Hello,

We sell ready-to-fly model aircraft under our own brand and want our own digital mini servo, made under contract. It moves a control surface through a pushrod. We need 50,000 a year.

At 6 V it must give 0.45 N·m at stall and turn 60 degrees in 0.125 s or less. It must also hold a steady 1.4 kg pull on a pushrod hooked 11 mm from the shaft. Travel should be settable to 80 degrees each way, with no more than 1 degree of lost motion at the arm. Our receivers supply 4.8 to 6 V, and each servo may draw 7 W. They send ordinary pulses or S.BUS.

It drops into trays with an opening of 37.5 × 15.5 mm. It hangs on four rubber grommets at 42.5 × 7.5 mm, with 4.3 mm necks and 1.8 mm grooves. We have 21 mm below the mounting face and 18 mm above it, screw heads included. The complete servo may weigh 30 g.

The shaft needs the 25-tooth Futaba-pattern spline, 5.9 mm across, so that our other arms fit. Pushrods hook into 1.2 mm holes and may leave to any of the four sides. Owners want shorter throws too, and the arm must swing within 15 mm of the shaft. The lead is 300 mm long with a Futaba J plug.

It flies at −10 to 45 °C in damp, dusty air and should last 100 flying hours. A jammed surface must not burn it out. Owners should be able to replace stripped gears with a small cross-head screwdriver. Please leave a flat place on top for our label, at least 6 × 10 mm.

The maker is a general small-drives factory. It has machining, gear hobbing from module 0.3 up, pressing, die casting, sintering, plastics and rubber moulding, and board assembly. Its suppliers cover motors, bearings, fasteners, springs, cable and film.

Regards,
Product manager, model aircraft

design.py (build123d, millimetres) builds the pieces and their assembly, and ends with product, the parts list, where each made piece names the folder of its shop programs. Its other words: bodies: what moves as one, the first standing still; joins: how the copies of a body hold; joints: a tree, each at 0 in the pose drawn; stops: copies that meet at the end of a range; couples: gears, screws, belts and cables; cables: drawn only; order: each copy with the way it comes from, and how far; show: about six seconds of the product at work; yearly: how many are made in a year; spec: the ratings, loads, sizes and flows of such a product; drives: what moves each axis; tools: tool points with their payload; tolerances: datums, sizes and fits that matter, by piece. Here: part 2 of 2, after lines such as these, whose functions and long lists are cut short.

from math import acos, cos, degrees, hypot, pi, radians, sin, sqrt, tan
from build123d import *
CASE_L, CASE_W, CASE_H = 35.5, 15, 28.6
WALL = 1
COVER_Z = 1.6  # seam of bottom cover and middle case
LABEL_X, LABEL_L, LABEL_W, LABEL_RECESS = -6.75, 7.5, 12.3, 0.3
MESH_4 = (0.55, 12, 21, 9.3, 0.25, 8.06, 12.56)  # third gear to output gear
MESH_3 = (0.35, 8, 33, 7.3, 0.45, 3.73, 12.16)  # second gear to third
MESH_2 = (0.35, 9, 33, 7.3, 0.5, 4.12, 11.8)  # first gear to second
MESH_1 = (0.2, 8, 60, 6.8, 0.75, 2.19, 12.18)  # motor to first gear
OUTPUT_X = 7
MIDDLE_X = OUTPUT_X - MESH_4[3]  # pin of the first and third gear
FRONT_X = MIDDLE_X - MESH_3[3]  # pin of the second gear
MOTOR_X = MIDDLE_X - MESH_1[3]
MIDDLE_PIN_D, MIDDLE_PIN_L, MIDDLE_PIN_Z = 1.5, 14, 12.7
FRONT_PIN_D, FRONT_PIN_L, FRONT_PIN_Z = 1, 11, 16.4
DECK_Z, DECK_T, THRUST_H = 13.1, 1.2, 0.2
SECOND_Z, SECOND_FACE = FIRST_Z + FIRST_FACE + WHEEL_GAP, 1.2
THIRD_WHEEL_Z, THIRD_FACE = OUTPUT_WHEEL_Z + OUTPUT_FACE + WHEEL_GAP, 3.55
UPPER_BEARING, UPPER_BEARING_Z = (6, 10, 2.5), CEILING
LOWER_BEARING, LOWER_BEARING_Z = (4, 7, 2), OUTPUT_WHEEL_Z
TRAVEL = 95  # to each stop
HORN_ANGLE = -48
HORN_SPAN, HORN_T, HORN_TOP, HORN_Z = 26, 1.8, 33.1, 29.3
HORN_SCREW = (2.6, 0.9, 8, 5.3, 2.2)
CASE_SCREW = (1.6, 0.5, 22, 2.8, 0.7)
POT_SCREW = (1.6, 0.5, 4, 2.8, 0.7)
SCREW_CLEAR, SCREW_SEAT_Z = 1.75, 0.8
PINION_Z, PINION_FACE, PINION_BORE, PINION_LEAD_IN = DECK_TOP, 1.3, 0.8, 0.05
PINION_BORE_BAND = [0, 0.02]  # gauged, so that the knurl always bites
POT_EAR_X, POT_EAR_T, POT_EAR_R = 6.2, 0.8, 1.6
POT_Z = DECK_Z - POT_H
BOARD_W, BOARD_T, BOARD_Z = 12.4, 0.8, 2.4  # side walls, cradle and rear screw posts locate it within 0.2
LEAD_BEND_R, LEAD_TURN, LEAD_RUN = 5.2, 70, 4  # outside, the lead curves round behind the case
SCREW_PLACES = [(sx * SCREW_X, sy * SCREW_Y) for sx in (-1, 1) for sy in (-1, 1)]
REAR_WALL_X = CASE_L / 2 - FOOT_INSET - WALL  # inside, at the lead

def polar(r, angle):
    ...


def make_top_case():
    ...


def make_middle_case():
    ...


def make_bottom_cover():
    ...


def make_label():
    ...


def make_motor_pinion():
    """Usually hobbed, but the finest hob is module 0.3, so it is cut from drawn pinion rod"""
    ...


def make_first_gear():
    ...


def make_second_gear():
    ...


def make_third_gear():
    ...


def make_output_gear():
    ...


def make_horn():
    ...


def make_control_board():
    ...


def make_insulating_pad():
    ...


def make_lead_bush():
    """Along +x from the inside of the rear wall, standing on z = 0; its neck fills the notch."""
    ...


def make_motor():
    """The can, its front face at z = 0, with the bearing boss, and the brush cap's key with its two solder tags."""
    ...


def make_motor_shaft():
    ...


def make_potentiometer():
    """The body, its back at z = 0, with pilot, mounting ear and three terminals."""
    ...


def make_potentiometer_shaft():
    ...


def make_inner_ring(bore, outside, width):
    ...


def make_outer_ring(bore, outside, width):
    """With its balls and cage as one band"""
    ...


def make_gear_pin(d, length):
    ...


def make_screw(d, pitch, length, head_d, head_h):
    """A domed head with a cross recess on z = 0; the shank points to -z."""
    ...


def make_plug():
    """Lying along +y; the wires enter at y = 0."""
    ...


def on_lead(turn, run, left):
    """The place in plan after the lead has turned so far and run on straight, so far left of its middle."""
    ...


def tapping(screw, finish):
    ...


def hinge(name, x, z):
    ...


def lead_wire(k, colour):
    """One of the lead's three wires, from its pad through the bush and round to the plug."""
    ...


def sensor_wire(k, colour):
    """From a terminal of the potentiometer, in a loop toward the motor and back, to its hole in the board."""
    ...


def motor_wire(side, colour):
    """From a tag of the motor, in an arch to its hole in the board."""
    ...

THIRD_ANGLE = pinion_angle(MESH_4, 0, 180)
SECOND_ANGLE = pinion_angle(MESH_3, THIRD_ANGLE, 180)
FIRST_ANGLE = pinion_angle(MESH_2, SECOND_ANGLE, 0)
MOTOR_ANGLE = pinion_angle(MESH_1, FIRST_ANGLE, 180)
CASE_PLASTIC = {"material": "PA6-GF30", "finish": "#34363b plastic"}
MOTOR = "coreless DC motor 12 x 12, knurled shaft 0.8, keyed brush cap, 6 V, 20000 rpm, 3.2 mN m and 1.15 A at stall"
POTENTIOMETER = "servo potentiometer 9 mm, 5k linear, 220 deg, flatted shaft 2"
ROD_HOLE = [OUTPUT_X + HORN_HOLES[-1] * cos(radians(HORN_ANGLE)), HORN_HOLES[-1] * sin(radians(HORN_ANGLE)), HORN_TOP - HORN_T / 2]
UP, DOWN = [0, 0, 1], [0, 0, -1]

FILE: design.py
if __name__ == "__main__":
    case_screw = make_screw(*CASE_SCREW)
    assembly = Compound(children=[
        Location((0, 0, 0)) * make_middle_case(),  # Middle case-1
        Location((0, 0, 0)) * make_top_case(),  # Top case-1
        Location((0, 0, 0)) * make_bottom_cover(),  # Bottom cover-1
        *[Location((x, y, SCREW_SEAT_Z), (180, 0, 0)) * case_screw for x, y in SCREW_PLACES],  # Case screw
        Location((LABEL_X, 0, CASE_H - LABEL_RECESS)) * make_label(),  # Label-1
        Location((MOTOR_X, 0, DECK_Z)) * make_motor(),  # Motor-1
        Location((MOTOR_X, 0, DECK_Z)) * make_motor_shaft(),  # Motor shaft-1
        Location((MOTOR_X, 0, PINION_Z), (0, 0, MOTOR_ANGLE)) * make_motor_pinion(),  # Motor pinion-1
        Location((MIDDLE_X, 0, MIDDLE_PIN_Z)) * make_gear_pin(MIDDLE_PIN_D, MIDDLE_PIN_L),  # Middle pin-1
        Location((FRONT_X, 0, FRONT_PIN_Z)) * make_gear_pin(FRONT_PIN_D, FRONT_PIN_L),  # Front pin-1
        Location((MIDDLE_X, 0, 0), (0, 0, FIRST_ANGLE)) * make_first_gear(),  # First gear-1
        Location((FRONT_X, 0, 0), (0, 0, SECOND_ANGLE)) * make_second_gear(),  # Second gear-1
        Location((MIDDLE_X, 0, 0), (0, 0, THIRD_ANGLE)) * make_third_gear(),  # Third gear-1
        Location((OUTPUT_X, 0, 0)) * make_output_gear(),  # Output gear-1
        Location((OUTPUT_X, 0, LOWER_BEARING_Z)) * make_inner_ring(*LOWER_BEARING),  # Lower bearing inner ring-1
        Location((OUTPUT_X, 0, LOWER_BEARING_Z)) * make_outer_ring(*LOWER_BEARING),  # Lower bearing outer ring-1
        Location((OUTPUT_X, 0, UPPER_BEARING_Z)) * make_inner_ring(*UPPER_BEARING),  # Upper bearing inner ring-1
        Location((OUTPUT_X, 0, UPPER_BEARING_Z)) * make_outer_ring(*UPPER_BEARING),  # Upper bearing outer ring-1
        Location((OUTPUT_X, 0, 0), (0, 0, HORN_ANGLE)) * make_horn(),  # Horn-1
        Location((OUTPUT_X, 0, HORN_TOP), (0, 0, HORN_ANGLE - 8)) * make_screw(*HORN_SCREW),  # Horn screw-1
        Location((OUTPUT_X, 0, POT_Z)) * make_potentiometer(),  # Potentiometer-1
        Location((OUTPUT_X, 0, POT_Z)) * make_potentiometer_shaft(),  # Potentiometer shaft-1
        Location((OUTPUT_X + POT_EAR_X, 0, POT_Z), (180, 0, 0)) * make_screw(*POT_SCREW),  # Potentiometer screw-1
        Location((OUTPUT_X, 0, WALL)) * make_insulating_pad(),  # Insulating pad-1
        Location((0, 0, BOARD_Z)) * make_control_board(),  # Control board-1
        Location((REAR_WALL_X, 0, COVER_Z)) * make_lead_bush(),  # Lead bush-1
        Location((*on_lead(LEAD_TURN, LEAD_RUN, 0), 0), (0, 0, LEAD_TURN - 90)) * make_plug(),  # Plug-1
    ])

product = {
    "name": "Digital mini servo",
    "yearly": 50000,
    "pieces": {
        "Top case": {"folder": "top_case", **CASE_PLASTIC},
        "Middle case": {"folder": "middle_case", **CASE_PLASTIC},
        "Bottom cover": {"folder": "bottom_cover", **CASE_PLASTIC},
        "Label": {"folder": "label", "material": "PET", "finish": "#1b3568 plastic"},
        "Horn": {"folder": "horn", "material": "acetal (POM)", "finish": "#2c2e32 plastic"},
        "Output gear": {"folder": "output_gear", "material": "PA6-GF30", "finish": "#e6e0cc plastic"},
        "Third gear": {"folder": "third_gear", "material": "PA6-GF30", "finish": "#e6e0cc plastic"},
        "Second gear": {"folder": "second_gear", "material": "PA6-GF30", "finish": "#e6e0cc plastic"},
        "First gear": {"folder": "first_gear", "material": "acetal (POM)", "finish": "white plastic"},
        "Motor pinion": {"folder": "motor_pinion", "material": "brass C360", "finish": "brass"},
        "Control board": {"folder": "control_board", "material": "FR4", "finish": "green plastic"},
        "Insulating pad": {"folder": "insulating_pad", "material": "foam", "finish": "grey foam"},
        "Lead bush": {"folder": "lead_bush", "material": "rubber NBR", "finish": "black rubber"},
        "Motor": {"bought": MOTOR, "material": "steel", "finish": "nickel", "grams": 7},
        "Motor shaft": {"bought": MOTOR, "material": "steel", "finish": "steel", "grams": 0.05},
        "Potentiometer": {"bought": POTENTIOMETER, "material": "PBT-GF30", "finish": "#24503a plastic", "grams": 0.9},
        "Potentiometer shaft": {"bought": POTENTIOMETER, "material": "brass", "finish": "brass", "grams": 0.3},
        "Upper bearing inner ring": {"bought": "ball bearing MR106, open, 6 x 10 x 2.5", "material": "bearing steel 100Cr6", "finish": "steel", "grams": 0.2},
        "Upper bearing outer ring": {"bought": "ball bearing MR106, open, 6 x 10 x 2.5", "material": "bearing steel 100Cr6", "finish": "steel", "grams": 0.4},
        "Lower bearing inner ring": {"bought": "ball bearing MR74, open, 4 x 7 x 2", "material": "bearing steel 100Cr6", "finish": "steel", "grams": 0.1},
        "Lower bearing outer ring": {"bought": "ball bearing MR74, open, 4 x 7 x 2", "material": "bearing steel 100Cr6", "finish": "steel", "grams": 0.15},
        "Middle pin": {"bought": f"hardened dowel pin {MIDDLE_PIN_D} x {MIDDLE_PIN_L}, ground", "material": "bearing steel 100Cr6", "finish": "steel"},
        "Front pin": {"bought": f"hardened dowel pin {FRONT_PIN_D} x {FRONT_PIN_L}, ground", "material": "bearing steel 100Cr6", "finish": "steel"},
        "Horn screw": tapping(HORN_SCREW, "blackened steel"),
        "Case screw": tapping(CASE_SCREW, "blackened steel"),
        "Potentiometer screw": tapping(POT_SCREW, "zinc steel"),
        # Bought as one with its three wires, which stand under cables; the plug carries their mass
        "Plug": {"bought": "servo lead 300 with Futaba J plug, 3 poles at 2.54, 3 A", "material": "PA6", "finish": "black plastic", "grams": 2.8},
    },
    "bodies": {
        "case": ["Middle case-1"],
        "output": ["Output gear-1", "Horn-1", "Horn screw-1", "Upper bearing inner ring-1", "Lower bearing outer ring-1", "Potentiometer shaft-1"],
        "third gear": ["Third gear-1"],
        "second gear": ["Second gear-1"],
        "first gear": ["First gear-1"],
        "rotor": ["Motor shaft-1", "Motor pinion-1"],
    },
    "joins": [
        ["Motor pinion-1", "Motor shaft-1", "press"],
        ["Motor-1", "Middle case-1", "glue"],
        # Pins and bearings are shut in between floors and shoulders; their light press only centres them
        ["Middle pin-1", "Middle case-1", "press"],
        ["Front pin-1", "Middle case-1", "press"],
        ["Upper bearing outer ring-1", "Top case-1", "press"],
        ["Lower bearing outer ring-1", "Output gear-1", "press"],
        # Pad and label are self-adhesive
        ["Insulating pad-1", "Bottom cover-1", "glue"],
        ["Label-1", "Top case-1", "glue"],
    ],
    "joints": [
        {**hinge("output", OUTPUT_X, UPPER_BEARING_Z), "range": [-TRAVEL, TRAVEL]},
        hinge("third gear", MIDDLE_X, THIRD_WHEEL_Z),
        hinge("second gear", FRONT_X, THIRD_WHEEL_Z),
        hinge("first gear", MIDDLE_X, SECOND_Z),
        hinge("rotor", MOTOR_X, DECK_Z),
    ],
    "stops": [{"joint": "output", "at": side * TRAVEL, "between": ["Output gear-1", "Top case-1"]} for side in (-1, 1)],
    "couples": [
        {"follows": "third gear", "drive": "output", "ratio": -MESH_4[2] / MESH_4[1], "between": ["Third gear-1", "Output gear-1"]},
        {"follows": "second gear", "drive": "third gear", "ratio": -MESH_3[2] / MESH_3[1], "between": ["Second gear-1", "Third gear-1"]},
        {"follows": "first gear", "drive": "second gear", "ratio": -MESH_2[2] / MESH_2[1], "between": ["First gear-1", "Second gear-1"]},
        {"follows": "rotor", "drive": "first gear", "ratio": -MESH_1[2] / MESH_1[1], "between": ["Motor pinion-1", "First gear-1"]},
    ],
    # 3.2 mN m x 198.5 x 0.75 (gears) x 0.97 (lead and bridge) = 0.462 N m at stall; a third of that is steady.
    # 20000 rpm / 198.5 = 605 degrees a second, which leaves 10% for drag and speeding up.
    "drives": [{"joint": "output", "by": ["Motor-1", "Motor shaft-1"], "rated": 0.154, "peak": 0.45, "speed": 545, "brake": False}],
    "tools": [{"on": "Horn-1", "at": ROD_HOLE, "payload_kg": 1.4}],
    # Rails: VIN, 4.8 to 6 V from the receiver by the red and black wires, 1.15 A at stall, laid out for 2 A; +3V3 from U2, 10 mA.
    # Motor: by two wires from M1, on an H-bridge of four MOSFETs, Q1 to Q4, on VIN. It drives, brakes or coasts; Q5 and Q6 switch and interlock the upper two.
    # U1 keeps its end points 5 degrees inside the stops, and cuts the drive to a third when the horn has been blocked for a second.
    # Potentiometer: across +3V3, its wiper to the converter of controller U1, by three wires to RV1.
    # Command: pulses or S.BUS by the white wire and R1 to U1. There is no holding brake, fuse or stop button: the receiver's supply switches and limits VIN.
    # The lead is drawn short; it is 300 long
    "cables": [
        lead_wire(-1, "black plastic"), lead_wire(0, "red plastic"), lead_wire(1, "white plastic"),
        sensor_wire(-1, "red plastic"), sensor_wire(0, "yellow plastic"), sensor_wire(1, "green plastic"),
        motor_wire(1, "red plastic"), motor_wire(-1, "blue plastic"),
    ],
    # The wires are soldered before the board goes in, and teeth and pins are greased before the top case; neither has a step
    "order": [
        {"put": ["Middle case-1"]},
        {"group": "motor", "steps": [{"put": ["Motor-1", "Motor shaft-1"]}, {"put": ["Motor pinion-1"], "from": UP, "travel": 4}]},
        {"put": ["@motor"], "from": DOWN, "travel": 18},
        {"put": ["Potentiometer-1", "Potentiometer shaft-1"], "from": DOWN, "travel": 24},
        {"put": ["Potentiometer screw-1"], "from": DOWN, "travel": 15},
        {"put": ["Control board-1"], "from": DOWN, "travel": 5},
        {"put": ["Lead bush-1"], "from": DOWN, "travel": 6},
        {"put": ["Plug-1"], "from": UP, "travel": 5},
        {"put": ["Middle pin-1", "Front pin-1"], "from": UP, "travel": 8},
        {"put": ["First gear-1"], "from": UP, "travel": 14},
        {"put": ["Second gear-1"], "from": UP, "travel": 14},
        {"group": "output", "steps": [{"put": ["Output gear-1"]}, {"put": ["Lower bearing inner ring-1", "Lower bearing outer ring-1"], "from": DOWN, "travel": 5}]},
        {"put": ["@output"], "from": UP, "travel": 14},
        {"put": ["Third gear-1"], "from": UP, "travel": 15},
        {"group": "top", "steps": [{"put": ["Top case-1"]}, {"put": ["Upper bearing inner ring-1", "Upper bearing outer ring-1"], "from": DOWN, "travel": 15}]},
        {"put": ["@top"], "from": UP, "travel": 18},
        {"group": "cover", "steps": [{"put": ["Bottom cover-1"]}, {"put": ["Insulating pad-1"], "from": UP, "travel": 4}]},
        {"put": ["@cover"], "from": DOWN, "travel": 5},
        {"put": [f"Case screw-{n}" for n in (1, 2, 3, 4)], "from": DOWN, "travel": 25},
        {"put": ["Label-1"], "from": UP, "travel": 8},
        {"put": ["Horn-1"], "from": UP, "travel": 6},
        {"put": ["Horn screw-1"], "from": UP, "travel": 12},
    ],
    "show": [
        {"move": {"output": 60}, "seconds": 1},
        {"move": {"output": -60}, "seconds": 1.4},
        {"move": {"output": 90}, "seconds": 1.4},
        {"move": {"output": -90}, "seconds": 1.4},
        {"move": {"output": 0}, "seconds": 1},
    ],
    "tolerances": {"Motor pinion": {"features": [{"at": [0, 0, PINION_FACE / 2], "size": PINION_BORE_BAND}]}},
    "spec": {"grams": 25.8, "volts": 6, "watts": 7, "loads": [
        {"joint": "output", "newton_metres": 0.45},
        {"on": "Horn-1", "newtons": 41, "way": [*polar(1, HORN_ANGLE + 90), 0], "at": ROD_HOLE}]},
}
